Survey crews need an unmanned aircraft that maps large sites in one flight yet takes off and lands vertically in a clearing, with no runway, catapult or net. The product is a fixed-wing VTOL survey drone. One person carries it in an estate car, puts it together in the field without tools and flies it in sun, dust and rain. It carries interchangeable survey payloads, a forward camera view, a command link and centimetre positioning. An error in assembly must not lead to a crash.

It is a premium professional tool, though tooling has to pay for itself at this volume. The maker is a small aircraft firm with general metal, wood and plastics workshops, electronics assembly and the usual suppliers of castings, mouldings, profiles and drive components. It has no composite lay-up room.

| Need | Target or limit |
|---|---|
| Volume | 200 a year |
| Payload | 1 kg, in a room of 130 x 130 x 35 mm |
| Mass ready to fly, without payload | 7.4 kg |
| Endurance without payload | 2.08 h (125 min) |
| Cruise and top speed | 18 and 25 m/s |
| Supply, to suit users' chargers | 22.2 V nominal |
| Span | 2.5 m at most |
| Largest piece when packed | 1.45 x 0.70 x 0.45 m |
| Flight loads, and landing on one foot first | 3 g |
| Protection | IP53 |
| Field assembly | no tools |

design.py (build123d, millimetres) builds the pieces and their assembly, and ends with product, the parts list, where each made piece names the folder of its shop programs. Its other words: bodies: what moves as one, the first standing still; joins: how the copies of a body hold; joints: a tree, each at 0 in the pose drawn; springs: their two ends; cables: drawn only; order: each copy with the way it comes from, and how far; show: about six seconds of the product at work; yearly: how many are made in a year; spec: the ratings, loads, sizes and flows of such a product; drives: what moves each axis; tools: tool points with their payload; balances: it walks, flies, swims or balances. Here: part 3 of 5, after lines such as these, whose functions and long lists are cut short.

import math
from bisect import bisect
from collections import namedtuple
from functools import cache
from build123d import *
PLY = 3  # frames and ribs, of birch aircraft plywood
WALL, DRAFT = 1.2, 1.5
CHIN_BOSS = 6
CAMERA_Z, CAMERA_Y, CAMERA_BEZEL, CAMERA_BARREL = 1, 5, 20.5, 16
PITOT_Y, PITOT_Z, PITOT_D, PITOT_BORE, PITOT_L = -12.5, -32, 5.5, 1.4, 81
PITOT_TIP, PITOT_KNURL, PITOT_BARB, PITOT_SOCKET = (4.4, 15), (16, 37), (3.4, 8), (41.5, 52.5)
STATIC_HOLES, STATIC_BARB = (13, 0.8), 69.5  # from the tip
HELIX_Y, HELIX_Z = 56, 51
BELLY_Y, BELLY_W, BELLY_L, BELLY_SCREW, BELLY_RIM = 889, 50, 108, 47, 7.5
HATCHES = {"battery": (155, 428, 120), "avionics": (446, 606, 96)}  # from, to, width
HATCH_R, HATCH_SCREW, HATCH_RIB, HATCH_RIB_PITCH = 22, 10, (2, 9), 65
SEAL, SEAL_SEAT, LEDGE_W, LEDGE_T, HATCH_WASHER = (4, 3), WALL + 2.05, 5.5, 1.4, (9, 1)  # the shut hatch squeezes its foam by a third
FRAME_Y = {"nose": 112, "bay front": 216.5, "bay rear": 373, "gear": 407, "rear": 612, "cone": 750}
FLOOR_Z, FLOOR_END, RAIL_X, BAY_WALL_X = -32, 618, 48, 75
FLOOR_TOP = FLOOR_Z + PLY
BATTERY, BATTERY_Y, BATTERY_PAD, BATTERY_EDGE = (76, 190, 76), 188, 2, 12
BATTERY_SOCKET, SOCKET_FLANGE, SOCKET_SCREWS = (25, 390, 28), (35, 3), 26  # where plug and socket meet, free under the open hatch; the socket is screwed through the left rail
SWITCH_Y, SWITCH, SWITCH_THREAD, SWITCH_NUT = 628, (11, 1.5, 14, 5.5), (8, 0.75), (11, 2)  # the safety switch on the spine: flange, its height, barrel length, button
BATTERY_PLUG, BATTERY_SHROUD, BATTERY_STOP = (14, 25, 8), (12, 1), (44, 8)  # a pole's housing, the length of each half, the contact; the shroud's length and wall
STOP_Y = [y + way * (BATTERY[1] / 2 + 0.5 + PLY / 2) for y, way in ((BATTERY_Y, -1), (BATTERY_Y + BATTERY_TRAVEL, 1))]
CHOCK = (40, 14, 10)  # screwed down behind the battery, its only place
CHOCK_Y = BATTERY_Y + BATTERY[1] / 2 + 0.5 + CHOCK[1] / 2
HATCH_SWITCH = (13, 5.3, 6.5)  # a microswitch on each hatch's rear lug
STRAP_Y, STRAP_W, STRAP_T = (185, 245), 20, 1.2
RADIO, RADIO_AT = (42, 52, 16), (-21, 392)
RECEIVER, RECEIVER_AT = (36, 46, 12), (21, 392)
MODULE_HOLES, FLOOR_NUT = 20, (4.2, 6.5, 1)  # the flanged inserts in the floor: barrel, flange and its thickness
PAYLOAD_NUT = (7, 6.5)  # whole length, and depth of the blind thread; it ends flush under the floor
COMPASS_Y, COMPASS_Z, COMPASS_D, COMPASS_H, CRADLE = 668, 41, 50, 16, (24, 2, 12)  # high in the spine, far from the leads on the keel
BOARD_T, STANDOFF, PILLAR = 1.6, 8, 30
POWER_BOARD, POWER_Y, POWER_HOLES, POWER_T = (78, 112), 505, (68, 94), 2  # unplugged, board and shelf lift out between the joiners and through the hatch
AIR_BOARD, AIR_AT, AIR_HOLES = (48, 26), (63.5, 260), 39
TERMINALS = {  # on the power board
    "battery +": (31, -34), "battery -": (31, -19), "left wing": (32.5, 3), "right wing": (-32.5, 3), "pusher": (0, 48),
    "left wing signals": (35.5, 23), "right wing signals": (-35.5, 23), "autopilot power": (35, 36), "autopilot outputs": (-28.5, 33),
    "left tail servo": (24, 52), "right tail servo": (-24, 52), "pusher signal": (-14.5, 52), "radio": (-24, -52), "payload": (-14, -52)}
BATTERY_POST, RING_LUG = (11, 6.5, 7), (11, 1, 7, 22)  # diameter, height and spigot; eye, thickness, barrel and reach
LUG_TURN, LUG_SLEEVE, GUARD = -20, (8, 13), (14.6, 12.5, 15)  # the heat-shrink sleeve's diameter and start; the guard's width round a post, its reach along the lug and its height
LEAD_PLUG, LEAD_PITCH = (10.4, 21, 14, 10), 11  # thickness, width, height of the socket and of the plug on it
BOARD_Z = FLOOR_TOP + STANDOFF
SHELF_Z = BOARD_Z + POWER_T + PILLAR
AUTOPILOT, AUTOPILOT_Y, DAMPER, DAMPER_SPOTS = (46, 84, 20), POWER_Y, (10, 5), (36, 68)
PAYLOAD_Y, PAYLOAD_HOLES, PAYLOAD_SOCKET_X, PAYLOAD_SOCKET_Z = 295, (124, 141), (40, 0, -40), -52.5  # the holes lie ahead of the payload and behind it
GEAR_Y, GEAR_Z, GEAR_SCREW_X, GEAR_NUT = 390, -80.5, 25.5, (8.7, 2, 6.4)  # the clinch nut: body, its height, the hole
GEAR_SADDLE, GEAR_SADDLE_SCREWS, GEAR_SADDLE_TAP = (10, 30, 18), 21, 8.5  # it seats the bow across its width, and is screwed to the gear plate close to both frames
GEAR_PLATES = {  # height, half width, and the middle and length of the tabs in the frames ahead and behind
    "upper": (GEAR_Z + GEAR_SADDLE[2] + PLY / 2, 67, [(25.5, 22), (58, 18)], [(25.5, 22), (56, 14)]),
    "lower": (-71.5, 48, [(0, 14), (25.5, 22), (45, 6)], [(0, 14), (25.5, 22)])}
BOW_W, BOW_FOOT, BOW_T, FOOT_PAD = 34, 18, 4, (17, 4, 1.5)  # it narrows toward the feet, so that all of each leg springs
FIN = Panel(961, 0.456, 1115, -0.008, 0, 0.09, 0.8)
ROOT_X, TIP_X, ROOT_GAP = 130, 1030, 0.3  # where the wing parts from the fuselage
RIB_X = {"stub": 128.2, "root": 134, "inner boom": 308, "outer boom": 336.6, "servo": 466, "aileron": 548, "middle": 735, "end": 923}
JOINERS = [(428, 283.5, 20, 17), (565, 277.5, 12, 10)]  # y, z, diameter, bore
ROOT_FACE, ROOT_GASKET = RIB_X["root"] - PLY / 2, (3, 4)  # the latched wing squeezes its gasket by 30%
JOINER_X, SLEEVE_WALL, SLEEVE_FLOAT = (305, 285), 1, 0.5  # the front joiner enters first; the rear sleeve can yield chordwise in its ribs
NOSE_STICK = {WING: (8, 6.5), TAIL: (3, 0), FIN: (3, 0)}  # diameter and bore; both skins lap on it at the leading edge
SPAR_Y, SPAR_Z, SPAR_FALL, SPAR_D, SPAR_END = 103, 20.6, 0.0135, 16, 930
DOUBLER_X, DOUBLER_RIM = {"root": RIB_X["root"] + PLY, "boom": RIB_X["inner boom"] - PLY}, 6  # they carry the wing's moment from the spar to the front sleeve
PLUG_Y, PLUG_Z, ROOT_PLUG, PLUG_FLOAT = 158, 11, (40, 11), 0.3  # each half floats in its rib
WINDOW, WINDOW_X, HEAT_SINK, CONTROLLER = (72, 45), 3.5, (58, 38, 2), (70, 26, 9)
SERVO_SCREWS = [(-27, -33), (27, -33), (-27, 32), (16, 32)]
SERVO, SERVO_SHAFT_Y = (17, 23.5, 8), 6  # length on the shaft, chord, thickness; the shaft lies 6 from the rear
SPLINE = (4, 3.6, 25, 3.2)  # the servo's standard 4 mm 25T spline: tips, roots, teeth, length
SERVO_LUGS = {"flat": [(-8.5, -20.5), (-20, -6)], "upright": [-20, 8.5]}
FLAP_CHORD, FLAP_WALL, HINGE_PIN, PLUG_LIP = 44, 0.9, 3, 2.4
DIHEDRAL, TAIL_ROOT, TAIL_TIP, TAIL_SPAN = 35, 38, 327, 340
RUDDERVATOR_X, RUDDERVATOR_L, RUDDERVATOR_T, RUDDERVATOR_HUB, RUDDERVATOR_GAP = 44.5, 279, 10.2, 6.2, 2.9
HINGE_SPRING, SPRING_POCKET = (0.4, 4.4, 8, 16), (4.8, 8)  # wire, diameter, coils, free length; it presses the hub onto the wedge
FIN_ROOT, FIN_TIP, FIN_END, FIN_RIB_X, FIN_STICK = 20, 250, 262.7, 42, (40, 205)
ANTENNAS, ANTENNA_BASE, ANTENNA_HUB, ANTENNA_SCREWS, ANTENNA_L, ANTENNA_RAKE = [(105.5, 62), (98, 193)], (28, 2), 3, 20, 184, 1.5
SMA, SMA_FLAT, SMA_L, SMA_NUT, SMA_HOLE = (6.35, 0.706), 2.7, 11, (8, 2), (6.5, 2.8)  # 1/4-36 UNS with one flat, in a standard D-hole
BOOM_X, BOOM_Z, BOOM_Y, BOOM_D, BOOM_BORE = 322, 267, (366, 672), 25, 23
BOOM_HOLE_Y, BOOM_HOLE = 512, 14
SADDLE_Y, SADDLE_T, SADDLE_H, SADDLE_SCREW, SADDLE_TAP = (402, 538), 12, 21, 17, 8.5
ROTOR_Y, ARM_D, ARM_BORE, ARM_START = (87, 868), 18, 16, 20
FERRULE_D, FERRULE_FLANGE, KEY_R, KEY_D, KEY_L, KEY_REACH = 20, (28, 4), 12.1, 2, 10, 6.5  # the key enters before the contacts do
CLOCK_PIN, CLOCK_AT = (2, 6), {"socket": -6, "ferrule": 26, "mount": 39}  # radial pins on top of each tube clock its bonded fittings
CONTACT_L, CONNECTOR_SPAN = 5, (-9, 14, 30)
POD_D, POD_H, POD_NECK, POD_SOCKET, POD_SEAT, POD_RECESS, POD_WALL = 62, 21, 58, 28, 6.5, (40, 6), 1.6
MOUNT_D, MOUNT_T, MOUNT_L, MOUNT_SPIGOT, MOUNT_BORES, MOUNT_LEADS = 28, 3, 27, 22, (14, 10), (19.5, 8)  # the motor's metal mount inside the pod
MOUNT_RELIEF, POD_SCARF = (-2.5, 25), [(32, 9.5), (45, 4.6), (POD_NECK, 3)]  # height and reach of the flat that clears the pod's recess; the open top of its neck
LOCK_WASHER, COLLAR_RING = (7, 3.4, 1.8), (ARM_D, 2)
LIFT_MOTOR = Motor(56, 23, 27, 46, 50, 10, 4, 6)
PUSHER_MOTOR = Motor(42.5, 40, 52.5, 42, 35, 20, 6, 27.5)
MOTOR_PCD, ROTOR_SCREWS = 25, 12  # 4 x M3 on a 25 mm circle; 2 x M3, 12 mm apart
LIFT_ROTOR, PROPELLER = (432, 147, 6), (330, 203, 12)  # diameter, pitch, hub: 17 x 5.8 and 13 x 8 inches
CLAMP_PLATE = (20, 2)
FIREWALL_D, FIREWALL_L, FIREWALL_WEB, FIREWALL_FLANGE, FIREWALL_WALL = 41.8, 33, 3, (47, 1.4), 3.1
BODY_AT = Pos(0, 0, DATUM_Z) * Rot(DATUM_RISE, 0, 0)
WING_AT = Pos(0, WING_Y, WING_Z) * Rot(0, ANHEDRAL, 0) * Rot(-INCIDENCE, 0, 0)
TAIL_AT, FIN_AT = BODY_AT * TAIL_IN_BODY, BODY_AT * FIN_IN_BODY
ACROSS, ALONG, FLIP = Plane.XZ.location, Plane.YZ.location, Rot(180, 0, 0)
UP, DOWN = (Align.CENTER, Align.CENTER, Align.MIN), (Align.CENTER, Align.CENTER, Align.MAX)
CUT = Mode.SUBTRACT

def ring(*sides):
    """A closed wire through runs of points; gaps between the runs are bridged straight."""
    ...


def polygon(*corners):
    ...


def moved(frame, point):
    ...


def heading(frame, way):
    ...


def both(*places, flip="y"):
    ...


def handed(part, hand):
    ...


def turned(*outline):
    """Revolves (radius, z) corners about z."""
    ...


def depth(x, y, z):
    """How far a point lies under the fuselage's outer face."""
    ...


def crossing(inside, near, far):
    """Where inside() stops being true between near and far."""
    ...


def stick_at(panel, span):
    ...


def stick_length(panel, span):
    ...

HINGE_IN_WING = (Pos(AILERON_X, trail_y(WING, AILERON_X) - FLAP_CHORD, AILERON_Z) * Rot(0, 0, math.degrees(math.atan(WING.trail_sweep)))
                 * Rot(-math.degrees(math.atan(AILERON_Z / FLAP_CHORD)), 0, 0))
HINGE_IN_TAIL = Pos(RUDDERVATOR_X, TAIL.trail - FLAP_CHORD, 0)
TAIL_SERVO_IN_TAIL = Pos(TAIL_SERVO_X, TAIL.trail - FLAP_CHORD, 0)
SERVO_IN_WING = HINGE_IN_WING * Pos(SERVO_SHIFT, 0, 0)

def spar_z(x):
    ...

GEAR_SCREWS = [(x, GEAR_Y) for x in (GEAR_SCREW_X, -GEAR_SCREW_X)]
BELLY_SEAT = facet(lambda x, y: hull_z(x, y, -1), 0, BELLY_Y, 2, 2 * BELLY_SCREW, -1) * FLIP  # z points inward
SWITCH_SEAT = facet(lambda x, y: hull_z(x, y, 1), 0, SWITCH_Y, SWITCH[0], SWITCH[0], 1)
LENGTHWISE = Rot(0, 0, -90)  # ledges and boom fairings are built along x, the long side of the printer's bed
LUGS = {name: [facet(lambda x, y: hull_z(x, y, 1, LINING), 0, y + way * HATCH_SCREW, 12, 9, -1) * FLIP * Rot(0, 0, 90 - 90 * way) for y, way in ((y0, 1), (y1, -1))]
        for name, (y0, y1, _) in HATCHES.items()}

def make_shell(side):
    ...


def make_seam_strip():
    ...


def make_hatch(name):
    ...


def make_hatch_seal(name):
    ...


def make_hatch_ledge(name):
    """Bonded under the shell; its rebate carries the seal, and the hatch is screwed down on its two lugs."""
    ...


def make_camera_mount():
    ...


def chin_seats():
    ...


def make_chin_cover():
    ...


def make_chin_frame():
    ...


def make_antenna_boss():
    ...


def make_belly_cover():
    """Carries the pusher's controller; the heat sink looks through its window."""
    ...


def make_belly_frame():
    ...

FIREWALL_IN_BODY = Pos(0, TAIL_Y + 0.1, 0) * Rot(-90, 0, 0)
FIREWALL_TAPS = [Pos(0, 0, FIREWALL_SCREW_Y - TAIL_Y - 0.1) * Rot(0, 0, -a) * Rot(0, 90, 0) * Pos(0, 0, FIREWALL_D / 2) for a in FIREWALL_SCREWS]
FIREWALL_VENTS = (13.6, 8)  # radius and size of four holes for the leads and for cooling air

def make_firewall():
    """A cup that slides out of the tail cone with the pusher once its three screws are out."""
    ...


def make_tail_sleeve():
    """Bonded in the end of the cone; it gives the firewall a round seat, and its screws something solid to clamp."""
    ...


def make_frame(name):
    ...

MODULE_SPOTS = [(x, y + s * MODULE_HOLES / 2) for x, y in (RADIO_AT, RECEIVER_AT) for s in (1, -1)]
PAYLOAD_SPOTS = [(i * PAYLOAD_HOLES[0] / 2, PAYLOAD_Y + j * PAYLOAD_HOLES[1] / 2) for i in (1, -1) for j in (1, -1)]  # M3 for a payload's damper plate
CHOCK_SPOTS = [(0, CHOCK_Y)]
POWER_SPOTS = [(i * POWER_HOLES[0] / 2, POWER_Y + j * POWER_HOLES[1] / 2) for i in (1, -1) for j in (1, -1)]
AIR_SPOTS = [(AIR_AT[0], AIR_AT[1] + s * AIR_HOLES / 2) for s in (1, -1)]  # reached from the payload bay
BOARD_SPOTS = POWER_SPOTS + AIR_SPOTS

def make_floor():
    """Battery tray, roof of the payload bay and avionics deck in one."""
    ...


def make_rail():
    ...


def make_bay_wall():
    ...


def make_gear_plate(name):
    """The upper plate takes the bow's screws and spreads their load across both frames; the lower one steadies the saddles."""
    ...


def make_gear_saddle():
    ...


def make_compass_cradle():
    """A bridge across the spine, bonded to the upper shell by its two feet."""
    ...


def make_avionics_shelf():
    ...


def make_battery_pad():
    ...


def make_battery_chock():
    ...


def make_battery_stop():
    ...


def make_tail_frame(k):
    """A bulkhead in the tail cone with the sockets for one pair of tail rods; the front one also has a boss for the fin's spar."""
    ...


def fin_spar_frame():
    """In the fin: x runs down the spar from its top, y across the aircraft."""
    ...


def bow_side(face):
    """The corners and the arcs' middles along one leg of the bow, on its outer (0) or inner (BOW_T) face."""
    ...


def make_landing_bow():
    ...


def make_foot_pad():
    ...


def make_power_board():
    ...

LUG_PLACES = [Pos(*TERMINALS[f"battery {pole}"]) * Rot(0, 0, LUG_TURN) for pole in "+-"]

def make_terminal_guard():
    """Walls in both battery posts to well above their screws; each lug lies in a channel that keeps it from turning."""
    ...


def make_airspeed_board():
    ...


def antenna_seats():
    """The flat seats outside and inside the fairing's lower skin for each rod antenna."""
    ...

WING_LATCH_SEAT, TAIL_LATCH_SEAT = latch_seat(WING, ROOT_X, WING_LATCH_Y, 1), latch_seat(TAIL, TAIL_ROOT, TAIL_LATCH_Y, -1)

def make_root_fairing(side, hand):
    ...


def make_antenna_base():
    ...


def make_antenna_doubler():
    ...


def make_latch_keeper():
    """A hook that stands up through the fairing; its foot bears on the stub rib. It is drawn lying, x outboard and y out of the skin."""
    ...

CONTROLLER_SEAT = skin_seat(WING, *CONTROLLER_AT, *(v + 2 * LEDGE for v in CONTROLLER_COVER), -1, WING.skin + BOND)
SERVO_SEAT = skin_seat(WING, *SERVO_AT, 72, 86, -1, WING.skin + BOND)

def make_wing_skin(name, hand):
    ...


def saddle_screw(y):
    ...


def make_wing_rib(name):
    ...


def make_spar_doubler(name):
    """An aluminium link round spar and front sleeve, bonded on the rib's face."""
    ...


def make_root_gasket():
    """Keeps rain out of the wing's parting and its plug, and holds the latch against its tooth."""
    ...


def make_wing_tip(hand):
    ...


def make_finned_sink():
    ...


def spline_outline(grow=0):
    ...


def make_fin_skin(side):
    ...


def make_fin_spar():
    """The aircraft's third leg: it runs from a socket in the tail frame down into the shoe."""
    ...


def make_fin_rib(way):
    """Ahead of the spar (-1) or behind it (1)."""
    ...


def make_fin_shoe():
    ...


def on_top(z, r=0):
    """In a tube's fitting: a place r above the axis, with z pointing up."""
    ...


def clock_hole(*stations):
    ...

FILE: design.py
@cache
def make_motor_pod():
    """A spoon that flows into a neck on the arm, which lies along +y. It is a cowl, put on from below; the motor doesn't touch it."""
    r, h, neck = POD_D / 2, POD_H / 2, ARM_D / 2 + 1.1

    def section(y, w, t):
        n = 2 + 1.5 * (w / t - 1)
        turns = [2 * math.pi * k / 32 for k in range(32)]
        spots = [(w * q * math.cos(a), y, t * q * math.sin(a)) for a in turns for q in [(abs(math.cos(a)) ** n + abs(math.sin(a)) ** n) ** (-1 / n)]]
        return Wire([Edge.make_spline([Vector(*p) for p in spots], periodic=True, parameters=list(range(33)))])

    rows = [(-r * math.cos(a), r * math.sin(a)) for a in map(math.radians, (8, 18, 30, 44, 59, 74, 90, 106, 122))]
    rows += [(23.5, 21.3), (30, 17), (37, 13.6), (44, 11.4), (51, 10.4), (POD_NECK, neck)]
    with BuildPart() as pod:
        add(Solid.make_loft([section(y, w, min(math.sqrt(h * h - max(h - r - y, 0) ** 2), h - (h - neck) * max(y, 0) / POD_NECK)) for y, w in rows]))
        floor = POD_RECESS[1] - h
        with Locations((0, 0, floor)):
            Cone(POD_RECESS[0] / 2 + 4, POD_RECESS[0] / 2 - 2, 8, align=DOWN, mode=CUT)
        hollow = [(0, floor + POD_WALL), (18.5, floor + POD_WALL), (23.5, -h + POD_WALL + 0.6), (r - 5.5, -h + POD_WALL + 1), (r - 4, -4), (r - 4, 3), (LIFT_MOTOR.base / 2 + 1, 7), (LIFT_MOTOR.base / 2 + 1, h + 1), (0, h + 1)]
        revolve(Plane.XZ * polygon(*hollow), Axis.Z, mode=CUT)
        Hole(5.5)
        with PolarLocations(MOTOR_PCD / 2, 4, 45):
            Hole(LOCK_WASHER[0] / 2 + 0.25)
        with Locations((0, 0, floor + POD_WALL)):
            Box(ARM_D + 0.2, MOUNT_RELIEF[1], POD_H, align=(Align.CENTER, Align.MIN, Align.MIN), mode=CUT)
        with BuildSketch(Plane.XZ.offset(0.5 - MOUNT_RELIEF[1])):
            with Locations((0, h)):
                SlotCenterToCenter(2 * h, ARM_D + 0.2, rotation=90)
        extrude(amount=-POD_NECK, mode=CUT)
        extrude(Plane.YZ * polygon((POD_SCARF[0][0] - 2, h + 1), *POD_SCARF, (POD_NECK + 1, POD_SCARF[-1][1]), (POD_NECK + 1, h + 1)), amount=r, both=True, mode=CUT)
    return pod.part

@cache
def make_rotor_clamp():
    with BuildPart() as plate:
        with BuildSketch():
            Circle(CLAMP_PLATE[0] / 2)
            Circle(LIFT_MOTOR.shaft / 2 + 0.2, mode=CUT)
            with GridLocations(ROTOR_SCREWS, 0, 2, 1):
                Circle(1.6, mode=CUT)
        extrude(amount=CLAMP_PLATE[1])
    return plate.part


# ---- Bought units

BEARINGS = {LIFT_MOTOR: (11, 4), PUSHER_MOTOR: (13, 5)}  # outside diameter and width of the two in each motor
BELL_RIM = 5


@cache
def make_motor_base(m):
    bearing, width = BEARINGS[m]
    with BuildPart() as base:
        with BuildSketch():
            Circle(m.base / 2)
            with PolarLocations(m.base / 2 - 4, 4, 45):
                Circle(8, mode=CUT)
            with PolarLocations(MOTOR_PCD / 2, 4):
                Circle(1.5, mode=CUT)
        extrude(amount=4)
        Cylinder(9, m.bell - 3, align=UP)
        Hole(bearing / 2 - 1)
        with Locations((0, 0, width / 2 + 1), (0, 0, m.bell - 3 - width / 2)):
            Cylinder(bearing / 2, width, mode=CUT)
        Cylinder(bearing / 2, 2, mode=CUT)
    return base.part


@cache
def make_motor_bearing(m):
    d, width = BEARINGS[m]
    with BuildPart() as bearing:
        Cylinder(d / 2, width, align=UP)
        Hole(m.shaft / 2 + 0.02)
    return bearing.part


@cache
def make_motor_stator(m):
    with BuildPart() as stator:
        with Locations((0, 0, m.bell / 2 + 1)):
            Cylinder(m.stator / 2, m.stack)  # the teeth
            Cylinder(m.stator / 2 - 1.5, m.stack + 4)  # the coils
            Hole(9)
            with PolarLocations(m.stator / 2 - 2, 12):
                Box(m.stator / 2 - 10, 1.6, m.bell, mode=CUT)
    return stator.part


@cache
def make_motor_bell(m):
    r, s, hub = m.d / 2, m.shaft / 2, 10
    with BuildPart() as bell:
        turned((0, 0.2), (s + 1, 0.2), (s + 1, 0.95), (s, 0.95), (s, m.bell - 1.6), (m.stator / 2 + 0.3, m.bell - 1.6), (m.stator / 2 + 0.3, m.bell - BELL_RIM),
               (r, m.bell - BELL_RIM), (r, m.bell - 2), (r - 0.6, m.bell - 0.6), (r - 2, m.bell), (hub + 2, m.bell), (hub, m.bell + 2), (hub, m.seat), (s, m.seat), (s, m.seat + m.stud), (0, m.seat + m.stud))
        with Locations((0, 0, m.bell)):
            with PolarLocations((hub + 2 + m.stator / 2) / 2, 6, 30):
                Cylinder((m.stator / 2 - hub - 2) / 2 - 0.6, 3.4, mode=CUT)  # air windows
        if m == LIFT_MOTOR:
            with Locations((0, 0, m.seat)):
                with GridLocations(ROTOR_SCREWS, 0, 2, 1):
                    Hole(1.5, 5)
    return bell.part


@cache
def make_magnet_ring(m):
    """The steel ring that carries fourteen magnets round the stator."""
    with BuildPart() as magnets:
        with BuildSketch(Plane.XY.offset(4.6)):
            Circle(m.d / 2)
            Circle(m.stator / 2 + 0.3, mode=CUT)
            with PolarLocations(m.stator / 2, 14):
                Rectangle(3.6, 1.6, mode=CUT)
        extrude(amount=m.bell - BELL_RIM - 4.6)
    return magnets.part


@cache
def make_propeller(size, shaft, hand):
    """Hand 1 turns anticlockwise seen from +z and pulls toward +z."""
    d, pitch, hub = size

    def section(r, chord, thick):
        twist = min(math.atan(pitch / (2 * math.pi * r)), math.radians(3.2 * hub + 8) * min(r / 45, 1) ** 1.5)
        rise = hub / 2 + 0.025 * max(r - 12, 0)
        spots = [(chord * (math.cos(a) / 2 - 0.05), thick / 2 * math.sin(a) * (1 + 0.4 * math.cos(a)) + 0.03 * chord * math.sin(a) ** 2)
                 for a in (2 * math.pi * k / 12 for k in range(13))]
        points = [(r, hand * (u * math.cos(twist) - v * math.sin(twist)), rise + u * math.sin(twist) + v * math.cos(twist)) for u, v in spots]
        return ring(points[:7], points[6:])

    rows = [(0.025, 14, 3.4), (0.11, 18, 3.6), (0.24, 34, 3.6), (0.4, 40, 3.2), (0.58, 36, 2.6), (0.76, 28, 2), (0.91, 19, 1.4), (1, 8, 0.9)]  # share of the radius, chord, thickness
    with BuildPart() as propeller:
        Cylinder(11, hub, rotation=(0, 0, 90), align=UP)
        blade = Solid.make_loft([section(share * d / 2, chord, thick) for share, chord, thick in rows])
        add([blade, blade.rotate(Axis.Z, 180)])
        Hole(shaft / 2 + 0.03)
        if size == LIFT_ROTOR:
            with GridLocations(ROTOR_SCREWS, 0, 2, 1):
                Hole(1.6)
    return propeller.part


@cache
def make_servo_case(lugs, hand=1):
    """The shaft lies on x and leaves the case at the origin."""
    with BuildPart() as case:
        with Locations((-SERVO[0] / 2, SERVO_SHAFT_Y - SERVO[1] / 2, 0)):
            Box(*SERVO)
        fillet(case.edges().filter_by(Axis.X), 0.8)
        spots = [Pos(x, y, -1.2) for x, y in SERVO_LUGS[lugs]] if lugs == "flat" else [Pos(-0.6, y, 0) * ALONG for y in SERVO_LUGS[lugs]]
        with Locations(*spots):
            Box(*((6.2, 6.2) if lugs == "flat" else (5.2, 5)), 1.2)
            Cylinder(1.15, 2, mode=CUT)
        with Locations(ALONG):
            Cylinder(2.03, 10, mode=CUT)
    return handed(case.part, hand)


@cache
def make_servo_output():
    with BuildPart() as output:
        Cylinder(2, 4.9, align=DOWN)
        extrude(polygon(*spline_outline()), amount=SPLINE[3])
    return output.part


@cache
def make_tube(d, bore, length):
    with BuildPart() as tube:
        Cylinder(d / 2, length, align=UP)
        if bore:
            Hole(bore / 2)
    return tube.part


@cache
def make_pointed(d, bore, length):
    """A tube or rod that is pushed into a sleeve in the field."""
    with BuildPart() as rod:
        add(make_tube(d, bore, length))
        chamfer(rod.edges().filter_by(GeomType.CIRCLE).group_by(SortBy.RADIUS)[-1], 0.7)
    return rod.part


@cache
def make_sleeve(joiner, span):
    return make_tube(joiner + 2 * SLEEVE_WALL, joiner + 0.1, span[1] - span[0])


BOOM_PINS = (BOOM_Y[0] - CLOCK_AT["socket"], *SADDLE_Y, BOOM_Y[1] + CLOCK_AT["socket"])


def boom_slot(inset=0):
    """The motor leads enter here."""
    with BuildSketch(Plane.XZ) as slot:
        with Locations((0, BOOM_HOLE_Y - BOOM_Y[0])):
            SlotOverall(2.4 * BOOM_HOLE - 2 * inset, BOOM_HOLE - 2 * inset, rotation=90)
    return extrude(slot.sketch, amount=BOOM_D, mode=Mode.PRIVATE)


@cache
def make_boom_tube():
    slot = boom_slot()
    with BuildPart() as tube:
        add(make_tube(BOOM_D, BOOM_BORE, BOOM_Y[1] - BOOM_Y[0]))
        add(slot, mode=CUT)
        with Locations(*(Pos(0, 0, y - BOOM_Y[0]) * ACROSS for y in BOOM_PINS)):
            Cylinder(CLOCK_PIN[0] / 2 + 0.05, BOOM_D, align=UP, mode=CUT)
    return tube.part


@cache
def make_arm_tube(length):
    with BuildPart() as tube:
        add(make_tube(ARM_D, ARM_BORE, length))
        clock_hole(CLOCK_AT["ferrule"] - ARM_START, length + 0.1 + POD_SOCKET - CLOCK_AT["mount"])
    return tube.part


@cache
def make_boom_grommet():
    lining = boom_slot(0.05) - boom_slot(0.85)
    with BuildPart() as grommet:
        add(make_tube(BOOM_D + 1, BOOM_BORE - 1, BOOM_Y[1] - BOOM_Y[0]))
        add(lining, mode=Mode.INTERSECT)
    return grommet.part


@cache
def make_o_ring(bore, cord):
    with BuildPart() as o_ring:
        Torus((bore + cord) / 2, cord / 2)
    return o_ring.part


@cache
def make_arm_connector(plug):
    """The keyway in each half stops on its fitting's pin."""
    tail, face, end = CONNECTOR_SPAN
    pin, way = (CLOCK_AT["ferrule"], 1) if plug else (CLOCK_AT["socket"], -1)
    with BuildPart() as body:
        if plug:
            turned((0, face + 0.2), (ARM_D / 2 - 0.2, face + 0.2), (ARM_D / 2 - 0.2, ARM_START - 0.05), (ARM_BORE / 2 - 0.05, ARM_START - 0.05), (ARM_BORE / 2 - 0.05, end), (0, end))
        else:
            turned((0, 0), (7, 0), (7, tail), (ARM_D / 2 - 0.05, tail), (ARM_D / 2 - 0.05, face), (0, face))
        with Locations((0, 0, face + 0.3)):
            with PolarLocations(4.5, 3, 270):
                Cylinder(1.75 if plug else 1.8, CONTACT_L + 0.2 * (not plug), align=DOWN, mode=Mode.ADD if plug else CUT)
        with Locations(on_top(pin + 5 * way, (FERRULE_D if plug else BOOM_D) / 2 - CLOCK_PIN[1] - 0.4)):
            Box(CLOCK_PIN[0] + 0.1, 10 + CLOCK_PIN[0] + 0.1, 10, align=UP, mode=CUT)
    return body.part


@cache
def make_root_connector(plug):
    """Two power and five signal contacts behind two tapered guide pins; z runs outboard from the wing's parting. Each half snaps into its rib from that side."""
    (w, h), way = ROOT_PLUG, 1 if plug else -1
    rib = ROOT_FACE - ROOT_X if plug else -ROOT_GAP
    face, back = rib - way * 0.8, rib + way * (PLY + 0.1)
    with BuildPart() as body:
        with Locations((0, 0, face + way * 6)):
            Box(w, h, 12)
        with Locations((0, 0, rib - way * 0.4)):
            Box(w + 4, h + 3, 0.8)
        for s in (1, -1):
            x = s * w / 2
            extrude(Plane.XZ * polygon((x, back), (x + s * (PLUG_FLOAT + 0.5), back), (x, back + way * 3)), amount=3, both=True)
            with Locations((x - s * 1.6, 0, rib + way * 5)):
                Box(1.2, h, 10, mode=CUT)  # the barb's arm can give
        for spots, r, reach in (([(-13, 0), (13, 0)], 1.8, 7), ([(-5, -1.5), (0, -1.5), (5, -1.5), (-2.5, 2), (2.5, 2)], 0.5, 6), ([(-8.5, 2.6), (8.5, 2.6)], 1.4, 11)):
            with Locations(*((x, y, face) for x, y in spots)):
                if plug:
                    Cylinder(r, reach - r, align=DOWN)
                    with Locations((0, 0, r - reach)):
                        Cone(0.3 * r, r, r, align=DOWN)
                else:
                    Cylinder(r + 0.1, reach + 0.3, align=DOWN, mode=CUT)
                    Cone(r + 0.1, r + 0.6, 0.5, align=DOWN, mode=CUT)
    return body.part


@cache
def make_case(size, holes=False):
    with BuildPart() as case:
        with BuildSketch():
            RectangleRounded(*size[:2], 3)
        extrude(amount=size[2])
        chamfer(case.edges().group_by(Axis.Z)[-1], 1)
        if holes:
            with GridLocations(0, MODULE_HOLES, 1, 2):
                Hole(1.7)
    return case.part


def make_battery():
    with BuildPart() as pack:
        Box(*BATTERY, align=UP)
        fillet(pack.edges().filter_by(Axis.Y).group_by(Axis.Z)[-1], BATTERY_EDGE)
    return pack.part


def make_compass():
    with BuildPart() as puck:
        Cylinder(COMPASS_D / 2, COMPASS_H, align=UP)
        fillet(puck.edges().group_by(Axis.Z)[-1], 6)
    return puck.part


@cache
def make_battery_strap():
    high = PLY + BATTERY_PAD + BATTERY[2]
    with BuildPart() as strap:
        with BuildSketch(Plane.XZ):
            with Locations((0, high / 2)):
                Rectangle(BATTERY[0], high)
            inside = fillet(vertices().group_by(Axis.Y)[-1], BATTERY_EDGE)
            offset(amount=STRAP_T)
            add(inside, mode=CUT)
        extrude(amount=STRAP_W / 2, both=True)
    return strap.part


def keyed_outline(w, h):
    """Square at the plus pole and bevelled at the minus pole: the halves mate only one way round."""
    return polygon((w / 2, -h / 2), (w / 2, h / 2), (0.3 * h - w / 2, h / 2), (-w / 2, 0.2 * h), (-w / 2, -0.2 * h), (0.3 * h - w / 2, -h / 2))


def make_battery_connector(live):
    """Two poles side by side, lying along y with the joint at the origin. The pack's half has the sunk contacts, and enters the other's shroud."""
    (pole, length, contact), (shroud, wall) = BATTERY_PLUG, BATTERY_SHROUD
    middle = Plane.XZ.location * Pos(0, pole / 2, 0)
    nose = extrude(middle * keyed_outline(2 * (pole - wall) - 0.1 * live, pole - 2 * wall - 0.1 * live), amount=shroud - 0.1 * live, dir=(0, 1, 0), mode=Mode.PRIVATE)
    with BuildPart() as body:
        extrude(middle * keyed_outline(2 * pole, pole), amount=length, dir=(0, -1 if live else 1, 0))
        if not live:
            with BuildSketch(Plane.XZ.offset(BATTERY_SOCKET[0] - RAIL_X + PLY / 2)):
                with Locations((0, pole / 2)):
                    RectangleRounded(2 * pole + 4, SOCKET_FLANGE[0], 4)
                    with GridLocations(0, SOCKET_SCREWS, 1, 2):
                        Circle(1.7, mode=CUT)
            extrude(amount=SOCKET_FLANGE[1])
        add(nose, mode=Mode.ADD if live else CUT)
        with Locations(*(Pos(s * (pole - 1.4) / 2, 1, pole / 2) * ACROSS for s in (1, -1))):
            Cylinder(contact / 2, shroud, align=DOWN, mode=CUT if live else Mode.ADD)
    return body.part


@cache
def make_lead_connector(plug):
    """An XT90 pair that stands on the power board, with its poles along y."""
    thick, wide, high, top = LEAD_PLUG
    nose = extrude(Pos(0, 0, 4) * Rot(0, 0, -90) * keyed_outline(wide - 1.6 - 0.1 * (not plug), thick - 1.6 - 0.1 * (not plug)), amount=high - 4 - 0.1 * (not plug), dir=(0, 0, 1), mode=Mode.PRIVATE)
    with BuildPart() as body:
        extrude(Pos(0, 0, 4 * plug) * Rot(0, 0, -90) * keyed_outline(wide, thick), amount=high + top - 4 if plug else 4, dir=(0, 0, 1))
        add(nose, mode=CUT if plug else Mode.ADD)
        with GridLocations(0, LEAD_PITCH, 1, 2):
            with Locations((0, 0, high + 0.1)):
                Cylinder(2.25, 9, align=DOWN, mode=Mode.ADD if plug else CUT)
            if not plug:
                Cylinder(2.5, POWER_T + 1, align=DOWN)
    return body.part


@cache
def make_battery_post():
    d, high, spigot = BATTERY_POST
    with BuildPart() as post:
        turned((2.5, high), (d / 2, high), (d / 2, 0), (spigot / 2, 0), (spigot / 2, -POWER_T - 1), (2.5, -POWER_T - 1))
    return post.part


@cache
def make_ring_lug():
    eye, thick, barrel, reach = RING_LUG
    with BuildPart() as lug:
        with BuildSketch():
            Circle(eye / 2)
            Rectangle(reach / 2 + 1, barrel - 1, align=(Align.MIN, Align.CENTER))
            Circle(2.65, mode=CUT)
        extrude(amount=thick)
        with Locations(Pos(reach / 2, 0, barrel / 2) * ALONG):
            Cylinder(barrel / 2, reach / 2, align=UP)
            with Locations((0, 0, 2)):
                Cylinder(barrel / 2 - 1, reach, align=UP, mode=CUT)
    return lug.part


def make_safety_switch():
    flange, high, length, button = SWITCH
    with BuildPart() as switch:
        turned((0, -length), (SWITCH_THREAD[0] / 2, -length), (SWITCH_THREAD[0] / 2, 0), (flange / 2, 0), (flange / 2, 0.5), (flange / 2 - 1, high),
               (button / 2, high), (button / 2, -1), (button / 2 + 0.5, -1), (button / 2 + 0.5, -2), (0, -2))
    return switch.part


@cache
def make_hatch_switch():
    """Bonded to the inner face of a hatch ledge's lug; the shut hatch holds its plunger down."""
    w, l, high = HATCH_SWITCH
    with BuildPart() as switch:
        with Locations((0, l / 2, -1)):
            Box(w, l, high, align=DOWN)
            Cylinder(0.9, 1.1, align=UP)
    return switch.part


def make_safety_button():
    _, high, _, d = SWITCH
    with BuildPart() as button:
        turned((0, -2), (d / 2 + 0.4, -2), (d / 2 + 0.4, -1), (d / 2 - 0.02, -1), (d / 2 - 0.02, high + 0.4), (d / 2 - 0.5, high + 0.9), (0, high + 0.9))
    return button.part


def make_switch_nut():
    with BuildPart() as nut:
        with BuildSketch():
            RegularPolygon(SWITCH_NUT[0] / 2, 6, major_radius=False)
            Circle(SWITCH_THREAD[0] / 2, mode=CUT)
        extrude(amount=-SWITCH_NUT[1])
    return nut.part


@cache
def make_payload_socket():
    with BuildPart() as socket:
        Box(8, 8, 14, align=DOWN)
        with Locations((0, 0, -PLY)):
            Box(12, 11, 1.5, align=DOWN)
        Hole(2.8, 8)
    return socket.part


def make_camera():
    r = CAMERA_BEZEL / 2
    with BuildPart() as camera:
        turned((0, -26), (CAMERA_BARREL / 2, -26), (CAMERA_BARREL / 2, 0), (r, 0), (r, 4.4), (r - 0.6, 5), (r - 2, 5), (r - 2, 3),
               *((r - 3 - 1.5 * k, 3 - 0.6 * (k + step)) for k in range(4) for step in (0, 1)), (0, 0.6))  # the lens barrel's rings
    return camera.part


def make_camera_lens():
    r = CAMERA_BEZEL / 2 - 2
    with BuildPart() as lens:
        with BuildSketch(Plane.XZ):
            with BuildLine():
                Polyline((0, 5.6), (0, 3), (r, 3), (r, 4))
                RadiusArc((r, 4), (0, 5.6), -22)
            make_face()
        revolve(axis=Axis.Z)
    return lens.part


def make_pitot_probe():
    """Total pressure runs down the middle; the static holes open into a jacket that leads to the side barb."""
    (tip, tip_l), (barb, barb_l), (z0, z1), r, bore = PITOT_TIP, PITOT_BARB, PITOT_KNURL, PITOT_D / 2, PITOT_BORE / 2
    knurl = [(r - 0.25 * (k % 2), z0 + (z1 - z0) * k / 28) for k in range(29)]
    with BuildPart() as probe:
        turned((bore, 0), (tip / 2 - 0.3, 0), (tip / 2, 0.3), (r, tip_l), *knurl, (r, PITOT_L - barb_l),
               (barb / 2, PITOT_L - barb_l), (barb / 2, PITOT_L - 0.3), (barb / 2 - 0.3, PITOT_L), (bore, PITOT_L))
        with Locations(Pos(0, 0, STATIC_BARB) * ACROSS * Pos(0, 0, r - 0.7)):
            Cylinder(barb / 2, barb_l, align=UP)
            Cylinder(bore, 2 * barb_l, align=UP, mode=CUT)
            Cylinder(bore, 0.5, align=DOWN, mode=CUT)
        revolve(Plane.XZ * polygon((1.1, STATIC_HOLES[0] - 1), (1.8, STATIC_HOLES[0] - 1), (1.8, STATIC_BARB + 1), (1.1, STATIC_BARB + 1)), Axis.Z, mode=CUT)
        with Locations(*(Rot(0, 0, 45 + 90 * k) * Pos(1.4, 0, STATIC_HOLES[0]) * ALONG for k in range(4))):
            Cylinder(STATIC_HOLES[1] / 2, r, align=UP, mode=CUT)
        with PolarLocations(1.35, 4, 45):
            Cylinder(0.3, 3, mode=CUT)
    return probe.part


@cache
def make_sma_jack():
    with BuildPart() as jack:
        turned((0, -5), (2, -5), (2, -2), (4, -2), (4, 0), (SMA[0] / 2, 0), (SMA[0] / 2, SMA_L), (0, SMA_L))
        with Locations((0, SMA_FLAT + 1, 0)):
            Box(SMA[0], 2, SMA_L, align=UP, mode=CUT)
    return jack.part


@cache
def make_sma_nut():
    with BuildPart() as nut:
        with BuildSketch():
            RegularPolygon(SMA_NUT[0] / 2, 6, major_radius=False)
            Circle(SMA[0] / 2, mode=CUT)
        extrude(amount=SMA_NUT[1])
    return nut.part


def make_helix_antenna():
    with BuildPart() as antenna:
        turned((SMA[0] / 2, 2.3), (5.5, 2.3), (5.5, 0), (12.4, 0), (12.4, 17), (11.7, 18), (11.7, 53), (10.2, 54.5), (0, 54.5), (0, 7.5), (SMA[0] / 2, 7.5))
    return antenna.part


KNUCKLE_Z = 24  # the rod's pivot below its base


@cache
def make_antenna_knuckle():
    with BuildPart() as knuckle:
        turned((SMA[0] / 2, 5), (5, 5), (5, 12), (4.5, 12.5), (4.5, KNUCKLE_Z - 6), (0, KNUCKLE_Z - 6), (0, SMA_L + 0.5), (SMA[0] / 2, SMA_L + 0.5))
        with BuildSketch(Plane.YZ):
            with Locations((0, KNUCKLE_Z - 3.5)):
                SlotCenterToCenter(7, 8, rotation=90)
        extrude(amount=2, both=True)
    return knuckle.part


@cache
def make_antenna_rod():
    end = ANTENNA_L - KNUCKLE_Z
    with BuildPart() as rod:
        turned((0, -4.5), (6.4, -4.5), (6.4, 80), (5.6, 128), (4.4, end - 1.5), (3, end), (0, end))
        Box(4, 20, 9.4, mode=CUT)
    return rod.part


@cache
def make_screw(kind, d, length):
    head, high, key = {("ISO4762", 3): (5.5, 3, 2.5), ("ISO4762", 5): (8.5, 5, 4), ("ISO7380", 2.5): (4.7, 1.4, 1.5),
                       ("ISO7380", 3): (5.7, 1.65, 2), ("ISO7380", 5): (9.5, 2.75, 3), ("TAPPING", 2.2): (4.2, 1.8, 0), ("thumb", 3): (12, 2.5, 0)}[kind, d]
    r, tip = head / 2, (1.7 if kind == "TAPPING" else d / 8)
    crown = {"ISO7380": [(r, 0.15 * high), (0.9 * r, 0.4 * high), (0.45 * r + 0.2, high)], "TAPPING": [(r, 1), (1.4, high)]}.get(kind, [(r, 0.9 * high), (r - 0.1 * high, high)])
    with BuildPart() as screw:
        turned((0, -length), (max(d / 2 - tip, 0.2), -length), (d / 2, tip - length), (d / 2, 0), (r, 0), *crown, (0, high))
        with BuildSketch(Plane.XY.offset(high)):
            if key:
                RegularPolygon(key / 2, 6, major_radius=False)
            elif kind == "TAPPING":
                Rectangle(2, 0.5)
                Rectangle(0.5, 2)
            else:
                Circle(3)
        extrude(amount=-0.55 * high if kind != "thumb" else -0.3, mode=CUT)
    return screw.part


@cache
def make_insert(d):
    with BuildPart() as insert:
        Cylinder((d + 1) / 2, 4, align=DOWN)
        Hole(d / 2)
    return insert.part


@cache
def make_floor_nut():
    barrel, flange, thick = FLOOR_NUT
    with BuildPart() as nut:
        turned((1.5, thick), (flange / 2, thick), (flange / 2, 0), (barrel / 2, 0), (barrel / 2, -PLY), (1.5, -PLY))
    return nut.part


@cache
def make_payload_nut():
    (barrel, flange, thick), (length, deep) = FLOOR_NUT, PAYLOAD_NUT
    with BuildPart() as nut:
        turned((0, length - PLY), (barrel / 2, length - PLY), (barrel / 2, thick), (flange / 2, thick), (flange / 2, 0), (barrel / 2, 0), (barrel / 2, -PLY),
               (1.5, -PLY), (1.5, deep - PLY), (0, deep - PLY))
    return nut.part


@cache
def make_clinch_nut():
    d, high, hole = GEAR_NUT
    with BuildPart() as nut:
        turned((2.5, high), (d / 2, high), (d / 2, 0), (hole / 2, 0), (hole / 2, 0.2 - PLY), (2.5, 0.2 - PLY))
    return nut.part


@cache
def make_standoff(length, stud=0):
    with BuildPart() as standoff:
        with BuildSketch():
            RegularPolygon(2.75, 6, major_radius=False)
        extrude(amount=length)
        with Locations((0, 0, length)):
            Hole(1.5, 8)
        if stud:
            Cylinder(1.5, stud, align=DOWN)
    return standoff.part


def make_propeller_nut():
    with BuildPart() as nut:
        with BuildSketch():
            RegularPolygon(5, 6, major_radius=False)
        extrude(amount=5.2)
        with Locations((0, 0, 5.2)):
            Cone(4.7, 4, 1.8, align=UP)
        Hole(3)
    return nut.part


# ---- Places

def in_body(x, y, z):
    return BODY_AT * Pos(x, y, z)


def clear_of_hull(frame, r):
    """The frame, raised along its z until a disc of radius r lies on the fuselage."""
    rim = [(r * math.cos(k * math.pi / 6), r * math.sin(k * math.pi / 6)) for k in range(12)]
    return frame * Pos(0, 0, crossing(lambda t: max(depth(*moved(frame, (x, y, t))) for x, y in rim) > 0, -5, 5))


def on_each(frames, *places):
    return [frame * at for frame in frames for at in places]


def frame_at(name):
    return in_body(0, FRAME_Y[name], 0) * ACROSS


def ribs_at(panel, x):
    return both(panel * Pos(x, 0, 0) * ALONG, flip="z")


def across(x, y, z):
    return Pos(x, y, z) * ALONG


def knuckle_at(seat):
    """An antenna's knuckle, turned on its thread so that the rod can hang plumb, and the rod."""
    hang = Vector(heading(seat.inverse(), (0, math.sin(math.radians(ANTENNA_RAKE)), -math.cos(math.radians(ANTENNA_RAKE)))))
    knuckle = seat * Rot(0, 0, math.degrees(math.atan2(hang.X, -hang.Y)))
    return knuckle, knuckle * Pos(0, 0, KNUCKLE_Z) * Rot(math.degrees(math.acos(hang.Z)), 0, 0)


def motor_bearings(m):
    return Pos(0, 0, 1), Pos(0, 0, m.bell - 3 - BEARINGS[m][1])


HATCH_LUGS = sum(LUGS.values(), [])
HATCH_SEATS = [BODY_AT * clear_of_hull(at, HATCH_WASHER[0] / 2) for at in HATCH_LUGS]
HATCH_SWITCHES = [BODY_AT * LUGS[name][1] * Pos(0, HATCH_SCREW - LEDGE_W + 0.25, 0) for name in HATCHES]
AIR_IN_BODY = Pos(*AIR_AT, BOARD_Z) * Rot(0, 0, 90)
BOW_AT = in_body(0, GEAR_Y, GEAR_Z) * FLIP
FOOT_X, FOOT_Z = bow_side(BOW_T / 2)[-1]
BELLY_AT, FIREWALL_AT = BODY_AT * BELLY_SEAT, BODY_AT * FIREWALL_IN_BODY
BATTERY_PLUG_AT = in_body(*BATTERY_SOCKET) * Plane((0, -BATTERY_PLUG[0] / 2, 0), (0, 0, 1), (0, 1, 0)).location
SOCKET_SPOTS = [in_body(RAIL_X + PLY / 2, BATTERY_SOCKET[1] + s * SOCKET_SCREWS / 2, BATTERY_SOCKET[2]) * ALONG for s in (1, -1)]
SWITCH_AT = BODY_AT * SWITCH_SEAT
SWITCH_GRIP = crossing(lambda t: depth(*moved(SWITCH_SEAT, (SWITCH_NUT[0] / math.sqrt(3), 0, -t))) < WALL, 0, 5)
CAMERA_AT = in_body(0, CAMERA_Y, CAMERA_Z) * ACROSS
PUSHER_AT = FIREWALL_AT * Pos(0, 0, FIREWALL_FLANGE[1])
PROPELLER_FACE = PUSHER_MOTOR.seat + PROPELLER[2]

WINGS, TAILS = both(WING_AT, flip="x"), both(TAIL_AT, flip="x")
ANTENNA_SEATS, DOUBLER_SEATS = (both(*(WING_AT * pair[k] for pair in antenna_seats())) for k in (0, 1))
WING_LATCHES, TAIL_LATCHES = both(WING_AT * WING_LATCH_SEAT), both(TAIL_AT * TAIL_LATCH_SEAT)
ROOT_PLUGS = both(WING_AT * across(ROOT_X, PLUG_Y, PLUG_Z), flip="x")
CONTROLLER_BAYS, SERVO_BAYS = both(WING_AT * CONTROLLER_SEAT), both(WING_AT * SERVO_SEAT, flip="x")
SERVO_BAY_SCREWS = both(*(WING_AT * SERVO_SEAT * Pos(*p) * FLIP for p in SERVO_SCREWS))
WING_SERVO_AT, TAIL_SERVO_AT = WING_AT * SERVO_IN_WING, TAIL_AT * TAIL_SERVO_IN_TAIL
AILERON_AT, RUDDERVATOR_AT = WING_AT * HINGE_IN_WING, TAIL_AT * HINGE_IN_TAIL
SPLINES = both(WING_SERVO_AT * ALONG), both(TAIL_SERVO_AT * ALONG)
SPRING_SPAN = (RUDDERVATOR_L + PLUG_LIP - SPRING_POCKET[1], TAIL_TIP + 0.15 - RUDDERVATOR_X)
POWER_AT = in_body(0, POWER_Y, BOARD_Z + POWER_T)
BATTERY_POSTS, LEAD_PLUGS = ([POWER_AT * Pos(*TERMINALS[name]) for name in pair] for pair in (("battery +", "battery -"), ("left wing", "right wing")))
RING_LUGS = [POWER_AT * at * Pos(0, 0, BATTERY_POST[1]) for at in LUG_PLACES]
SLEEVE_X = (ROOT_FACE + 0.4, RIB_X["inner boom"] + 1.2)
BOOMS = both(Pos(BOOM_X, BOOM_Y[0], BOOM_Z) * Rot(-90, 0, 0), flip="x")
SPAR_AT = WING_AT * Pos(ROOT_FACE + 0.2, SPAR_Y, spar_z(ROOT_FACE + 0.2)) * Rot(0, math.degrees(math.atan(SPAR_FALL)), 0) * ALONG

SADDLE_SCREWS = both(*(WING_AT * across(RIB_X[rib] + way * PLY / 2, *saddle_screw(y)) * Rot(90 - 90 * way, 0, 0)
                       for y in SADDLE_Y for rib, way in (("inner boom", -1), ("outer boom", 1))))
SOCKETS = both(Pos(BOOM_X, BOOM_Y[0], BOOM_Z) * ACROSS, Pos(BOOM_X, BOOM_Y[1], BOOM_Z) * Rot(0, 0, 180) * ACROSS, flip="x")  # front and rear, left then right
PODS = both(Pos(BOOM_X, ROTOR_Y[0], BOOM_Z), Pos(BOOM_X, ROTOR_Y[1], BOOM_Z) * Rot(0, 0, 180), flip="x")
ARM_L = [abs(rotor - end) - POD_SOCKET - ARM_START - 0.1 for rotor, end in zip(ROTOR_Y, BOOM_Y)]
LIFT_BASES, LIFT_BELLS = (on_each(PODS, Pos(0, 0, POD_SEAT) * Rot(0, 0, turn)) for turn in (45, 90))
MOUNTS = on_each(PODS, ACROSS)
CLOCK_PINS = {name: on_each(frames, on_top(z, d / 2 - CLOCK_PIN[1] - 0.15)) for name, frames, z, d in (
    ("socket", SOCKETS, CLOCK_AT["socket"], BOOM_D), ("ferrule", SOCKETS, CLOCK_AT["ferrule"], FERRULE_D), ("mount", MOUNTS, -CLOCK_AT["mount"], ARM_D))}
CLOCK_PINS["saddle"] = both(*(Pos(BOOM_X, y, BOOM_Z + (BOOM_D - CLOCK_PIN[1]) / 2) for y in SADDLE_Y))
LIFT_SCREWS = on_each(LIFT_BASES, *(at * Pos(0, 0, -MOUNT_T) * FLIP for at in PolarLocations(MOTOR_PCD / 2, 4)))
PUSHER_SCREWS = [PUSHER_AT * at * Pos(0, 0, -FIREWALL_WEB) * FLIP for at in PolarLocations(MOTOR_PCD / 2, 4)]
LIFT_HUBS = on_each(LIFT_BELLS, Pos(0, 0, LIFT_MOTOR.seat))


if __name__ == "__main__":
    assembly = Compound(children=[
        BODY_AT * make_shell(-1),  # Lower shell-1
        BODY_AT * make_shell(1),  # Upper shell-1
        *[at * make_seam_strip() for at in both(BODY_AT, flip="z")],  # Seam strip
        frame_at("nose") * make_frame("nose"),  # Nose frame-1
        frame_at("bay front") * make_frame("bay front"),  # Bay front frame-1
        frame_at("bay rear") * make_frame("bay rear"),  # Bay rear frame-1
        frame_at("gear") * make_frame("gear"),  # Gear frame-1
        frame_at("rear") * make_frame("rear"),  # Rear frame-1
        frame_at("cone") * make_frame("cone"),  # Cone frame-1
        BODY_AT * make_tail_frame(0),  # Front tail frame-1
        BODY_AT * make_tail_frame(1),  # Rear tail frame-1
        in_body(0, 0, FLOOR_Z) * make_floor(),  # Floor-1
        *[at * make_rail() for at in ribs_at(BODY_AT, RAIL_X)],  # Side rail
        *[at * make_bay_wall() for at in ribs_at(BODY_AT, BAY_WALL_X)],  # Bay wall
        *[in_body(x, FRAME_Y["bay rear"] - PLY / 2, PAYLOAD_SOCKET_Z) * ACROSS * make_payload_socket() for x in PAYLOAD_SOCKET_X],  # Payload socket
        in_body(0, GEAR_Y, GEAR_PLATES["upper"][0]) * make_gear_plate("upper"),  # Gear plate-1
        in_body(0, GEAR_Y, GEAR_PLATES["lower"][0]) * make_gear_plate("lower"),  # Gear brace-1
        *[in_body(x, y, GEAR_Z + GEAR_SADDLE[2] + PLY) * make_clinch_nut() for x, y in GEAR_SCREWS],  # Gear nut
        *[in_body(x, y, GEAR_Z) * make_gear_saddle() for x, y in GEAR_SCREWS],  # Gear saddle
        *[in_body(x, y + s * GEAR_SADDLE_SCREWS / 2, GEAR_Z + GEAR_SADDLE[2] + PLY) * make_screw("ISO7380", 3, 10) for x, y in GEAR_SCREWS for s in (1, -1)],  # Gear saddle screw
        BOW_AT * make_landing_bow(),  # Landing bow-1
        *[in_body(x, y, GEAR_Z - BOW_T) * FLIP * make_screw("ISO4762", 5, 30) for x, y in GEAR_SCREWS],  # Gear screw
        *[BOW_AT * Pos(x, 0, FOOT_Z) * make_foot_pad() for x in (FOOT_X, -FOOT_X)],  # Foot pad
        BODY_AT * make_hatch("battery"),  # Battery hatch-1
        BODY_AT * make_hatch("avionics"),  # Avionics hatch-1
        BODY_AT * make_hatch_seal("battery"),  # Battery hatch seal-1
        BODY_AT * make_hatch_seal("avionics"),  # Avionics hatch seal-1
        BODY_AT * LENGTHWISE.inverse() * make_hatch_ledge("battery"),  # Battery hatch ledge-1
        BODY_AT * LENGTHWISE.inverse() * make_hatch_ledge("avionics"),  # Avionics hatch ledge-1

        *[BODY_AT * at * make_insert(3) for at in HATCH_LUGS],  # Hatch insert
        *[at * make_hatch_switch() for at in HATCH_SWITCHES],  # Hatch switch
        *[at * make_tube(HATCH_WASHER[0], 3, HATCH_WASHER[1]) for at in HATCH_SEATS],  # Hatch washer
        *[at * Pos(0, 0, 0.8 * HATCH_WASHER[1]) * make_screw("thumb", 3, 6) for at in HATCH_SEATS],  # Hatch screw
        BODY_AT * make_camera_mount(),  # Camera mount-1
        CAMERA_AT * make_camera(),  # Nose camera-1
        CAMERA_AT * make_camera_lens(),  # Camera lens-1
        BODY_AT * make_chin_frame(),  # Chin frame-1
        BODY_AT * make_chin_cover(),  # Chin cover-1
        *[in_body(x, y, z + CHIN_BOSS) * FLIP * make_insert(3) for x, y, z in chin_seats()],  # Chin insert
        *[in_body(*p) * FLIP * make_screw("ISO7380", 3, 10) for p in chin_seats()],  # Chin screw
        in_body(0, PITOT_Y, PITOT_Z) * Rot(-90, 0, 0) * make_pitot_probe(),  # Pitot tube-1
        BODY_AT * make_antenna_boss(),  # Antenna boss-1
        in_body(0, HELIX_Y, HELIX_Z - 4) * make_sma_jack(),  # Helix jack-1
        *[at * make_sma_nut() for at in [in_body(0, HELIX_Y, HELIX_Z), *on_each(ANTENNA_SEATS, Pos(0, 0, ANTENNA_HUB))]],  # Jack nut
        in_body(0, HELIX_Y, HELIX_Z) * make_helix_antenna(),  # Helix antenna-1
        BELLY_AT * make_belly_frame(),  # Belly frame-1
        BELLY_AT * make_belly_cover(),  # Belly cover-1
        *[BELLY_AT * Pos(0, y, 2) * FLIP * make_insert(2.5) for y in (BELLY_SCREW, -BELLY_SCREW)],  # Belly insert
        *[BODY_AT * clear_of_hull(BELLY_SEAT * Pos(0, y, 0) * FLIP, 2.4) * make_screw("ISO7380", 2.5, 6) for y in (BELLY_SCREW, -BELLY_SCREW)],  # Belly screw
        BELLY_AT * Pos(0, 0, BELLY_RIM) * Rot(0, 0, 90) * make_case(CONTROLLER),  # Pusher controller-1
        BELLY_AT * Pos(0, 0, BELLY_RIM) * ACROSS * make_finned_sink(),  # Finned heat sink-1

        in_body(0, sum(STOP_Y) / 2, FLOOR_TOP) * make_battery_pad(),  # Battery pad-1
        *[in_body(0, y, FLOOR_TOP) * ACROSS * make_battery_stop() for y in STOP_Y],  # Battery stop
        in_body(0, BATTERY_Y, FLOOR_TOP + BATTERY_PAD) * make_battery(),  # Battery-1
        in_body(0, CHOCK_Y, FLOOR_TOP) * make_battery_chock(),  # Battery chock-1
        in_body(0, CHOCK_Y, FLOOR_TOP + CHOCK[2]) * make_screw("thumb", 3, 14),  # Chock screw-1
        *[in_body(0, y, FLOOR_Z) * make_battery_strap() for y in STRAP_Y],  # Battery strap
        BATTERY_PLUG_AT * make_battery_connector(False),  # Battery socket-1
        *[at * make_floor_nut() for at in SOCKET_SPOTS],  # Rail insert
        *[at * FLIP * Pos(0, 0, PLY + SOCKET_FLANGE[1]) * make_screw("ISO7380", 3, 8) for at in SOCKET_SPOTS],  # Socket screw
        SWITCH_AT * make_safety_switch(),  # Safety switch-1
        SWITCH_AT * make_safety_button(),  # Safety button-1
        SWITCH_AT * Pos(0, 0, -SWITCH_GRIP) * make_switch_nut(),  # Switch nut-1
        BATTERY_PLUG_AT * make_battery_connector(True),  # Battery plug-1
        in_body(*RADIO_AT, FLOOR_TOP) * make_case(RADIO, True),  # Radio-1
        in_body(*RECEIVER_AT, FLOOR_TOP) * make_case(RECEIVER, True),  # RTK receiver-1
        BODY_AT * make_compass_cradle(),  # Compass cradle-1
        in_body(0, COMPASS_Y, COMPASS_Z) * make_compass(),  # Compass-1
        *[in_body(*p, FLOOR_Z) * FLIP * make_floor_nut() for p in MODULE_SPOTS + CHOCK_SPOTS],  # Floor insert
        *[in_body(*p, FLOOR_TOP) * make_payload_nut() for p in PAYLOAD_SPOTS],  # Payload insert
        *[in_body(*p, FLOOR_TOP + RADIO[2]) * make_screw("ISO7380", 3, 20) for p in MODULE_SPOTS[:2]],  # Radio screw
        *[in_body(*p, FLOOR_TOP + RECEIVER[2]) * make_screw("ISO7380", 3, 16) for p in MODULE_SPOTS[2:]],  # Receiver screw
        *[in_body(*p, FLOOR_TOP) * make_standoff(STANDOFF) for p in BOARD_SPOTS],  # Standoff
        *[in_body(*p, FLOOR_Z) * FLIP * make_screw("ISO7380", 3, 6) for p in BOARD_SPOTS],  # Standoff screw
        in_body(0, POWER_Y, BOARD_Z) * make_power_board(),  # Power board-1
        *[at * make_battery_post() for at in BATTERY_POSTS],  # Battery terminal
        POWER_AT * make_terminal_guard(),  # Terminal guard-1
        *[at * make_ring_lug() for at in RING_LUGS],  # Ring lug
        *[at * across(LUG_SLEEVE[1], 0, RING_LUG[2] / 2) * make_tube(LUG_SLEEVE[0], RING_LUG[2] + 0.05, RING_LUG[3] + 2 - LUG_SLEEVE[1]) for at in RING_LUGS],  # Lug sleeve
        *[at * Pos(0, 0, RING_LUG[1]) * make_screw("ISO7380", 5, 6) for at in RING_LUGS],  # Terminal screw
        *[at * make_lead_connector(False) for at in LEAD_PLUGS],  # Wing lead socket
        *[at * make_lead_connector(True) for at in LEAD_PLUGS],  # Wing lead plug
        BODY_AT * AIR_IN_BODY * make_airspeed_board(),  # Airspeed board-1
        *[in_body(*p, BOARD_Z + BOARD_T) * make_screw("ISO7380", 3, 5) for p in AIR_SPOTS],  # Board screw
        *[in_body(*p, BOARD_Z + POWER_T) * make_standoff(PILLAR, 6) for p in POWER_SPOTS],  # Pillar
        in_body(0, POWER_Y, SHELF_Z) * make_avionics_shelf(),  # Avionics shelf-1
        *[in_body(*p, SHELF_Z + PLY) * make_screw("ISO7380", 3, 8) for p in POWER_SPOTS],  # Shelf screw
        *[in_body(0, AUTOPILOT_Y, SHELF_Z + PLY) * at * make_tube(DAMPER[0], 0, DAMPER[1]) for at in GridLocations(*DAMPER_SPOTS, 2, 2)],  # Damper
        in_body(0, AUTOPILOT_Y, SHELF_Z + PLY + DAMPER[1]) * make_case(AUTOPILOT),  # Autopilot-1

        FIREWALL_AT * make_tail_sleeve(),  # Tail sleeve-1
        FIREWALL_AT * make_firewall(),  # Firewall-1
        PUSHER_AT * Rot(0, 0, 45) * Pos(FIREWALL_VENTS[0], 0, -0.2) * FLIP * make_tube(FIREWALL_VENTS[1] - 0.1, 6.5, 8),  # Firewall grommet-1
        *[BODY_AT * clear_of_hull(FIREWALL_IN_BODY * at, 2.4) * make_screw("ISO7380", 2.5, 6) for at in FIREWALL_TAPS],  # Firewall screw
        PUSHER_AT * make_motor_base(PUSHER_MOTOR),  # Pusher motor base-1
        PUSHER_AT * make_motor_stator(PUSHER_MOTOR),  # Pusher stator-1
        *[PUSHER_AT * at * make_motor_bearing(PUSHER_MOTOR) for at in motor_bearings(PUSHER_MOTOR)],  # Pusher bearing
        PUSHER_AT * make_motor_bell(PUSHER_MOTOR),  # Pusher bell-1
        PUSHER_AT * make_magnet_ring(PUSHER_MOTOR),  # Pusher magnet ring-1
        *[at * Pos(0, 0, LOCK_WASHER[2]) * make_screw("ISO4762", 3, 8) for at in PUSHER_SCREWS],  # Pusher screw
        PUSHER_AT * Pos(0, 0, PROPELLER_FACE) * Rot(0, 0, DIHEDRAL) * FLIP * make_propeller(PROPELLER, PUSHER_MOTOR.shaft, 1),  # Pusher propeller-1
        PUSHER_AT * Pos(0, 0, PROPELLER_FACE) * make_tube(12, 6.4, 1.6),  # Propeller washer-1
        PUSHER_AT * Pos(0, 0, PROPELLER_FACE + 1.6) * make_propeller_nut(),  # Propeller nut-1

        FIN_AT * fin_spar_frame() * make_fin_spar(),  # Fin spar-1
        FIN_AT * across(FIN_RIB_X, 0, 0) * make_fin_rib(-1),  # Fin nose rib-1
        FIN_AT * across(FIN_RIB_X, 0, 0) * make_fin_rib(1),  # Fin rear rib-1
        FIN_AT * stick_at(FIN, FIN_STICK) * make_tube(*NOSE_STICK[FIN], stick_length(FIN, FIN_STICK)),  # Fin nose stick-1
        FIN_AT * make_fin_skin(1),  # Left fin skin-1
        FIN_AT * make_fin_skin(-1),  # Right fin skin-1
        FIN_AT * make_fin_shoe(),  # Fin shoe-1

        across(-JOINER_X[0], *JOINERS[0][:2]) * make_pointed(*JOINERS[0][2:], 2 * JOINER_X[0]),  # Front joiner-1
        across(-JOINER_X[1], *JOINERS[1][:2]) * make_pointed(*JOINERS[1][2:], 2 * JOINER_X[1]),  # Rear joiner-1
        *[at * make_wing_rib("stub") for at in ribs_at(WING_AT, RIB_X["stub"])],  # Stub rib
        *[at * make_root_connector(False) for at in ROOT_PLUGS],  # Wing socket
        WINGS[0] * make_root_fairing(1, 1),  # Left upper fairing-1
        WINGS[1] * make_root_fairing(1, -1),  # Right upper fairing-1
        WINGS[0] * make_root_fairing(-1, 1),  # Left lower fairing-1
        WINGS[1] * make_root_fairing(-1, -1),  # Right lower fairing-1
        *[at * ACROSS * make_latch_keeper() for at in WING_LATCHES],  # Latch keeper
        *[at * make_antenna_doubler() for at in DOUBLER_SEATS],  # Antenna doubler
        *[at * make_insert(2.5) for at in on_each(DOUBLER_SEATS, *GridLocations(ANTENNA_SCREWS, 0, 2, 1))],  # Antenna insert
        *[at * make_antenna_base() for at in ANTENNA_SEATS],  # Antenna base
        *[at * Pos(0, 0, ANTENNA_BASE[1]) * make_screw("ISO7380", 2.5, 8) for at in on_each(ANTENNA_SEATS, *GridLocations(ANTENNA_SCREWS, 0, 2, 1))],  # Antenna screw
        *[at * make_sma_jack() for at in ANTENNA_SEATS],  # Antenna jack
        *[knuckle_at(at)[0] * make_antenna_knuckle() for at in ANTENNA_SEATS],  # Antenna knuckle
        *[knuckle_at(at)[1] * make_antenna_rod() for at in ANTENNA_SEATS],  # Antenna rod

        WINGS[0] * make_wing_skin("upper", 1),  # Left upper skin-1
        WINGS[1] * make_wing_skin("upper", -1),  # Right upper skin-1
        WINGS[0] * make_wing_skin("inner lower", 1),  # Left inner skin-1
        WINGS[1] * make_wing_skin("inner lower", -1),  # Right inner skin-1
        WINGS[0] * make_wing_skin("outer lower", 1),  # Left outer skin-1
        WINGS[1] * make_wing_skin("outer lower", -1),  # Right outer skin-1
        WINGS[0] * make_wing_tip(1),  # Left wing tip-1
        WINGS[1] * make_wing_tip(-1),  # Right wing tip-1
        *[at * make_wing_rib("root") for at in ribs_at(WING_AT, RIB_X["root"])],  # Root rib
        *[at * make_root_gasket() for at in ribs_at(WING_AT, ROOT_FACE - ROOT_GASKET[1] / 2)],  # Root gasket
        *[at * make_spar_doubler("root") for at in ribs_at(WING_AT, DOUBLER_X["root"])],  # Root doubler
        *[at * make_spar_doubler("boom") for at in ribs_at(WING_AT, DOUBLER_X["boom"])],  # Boom doubler
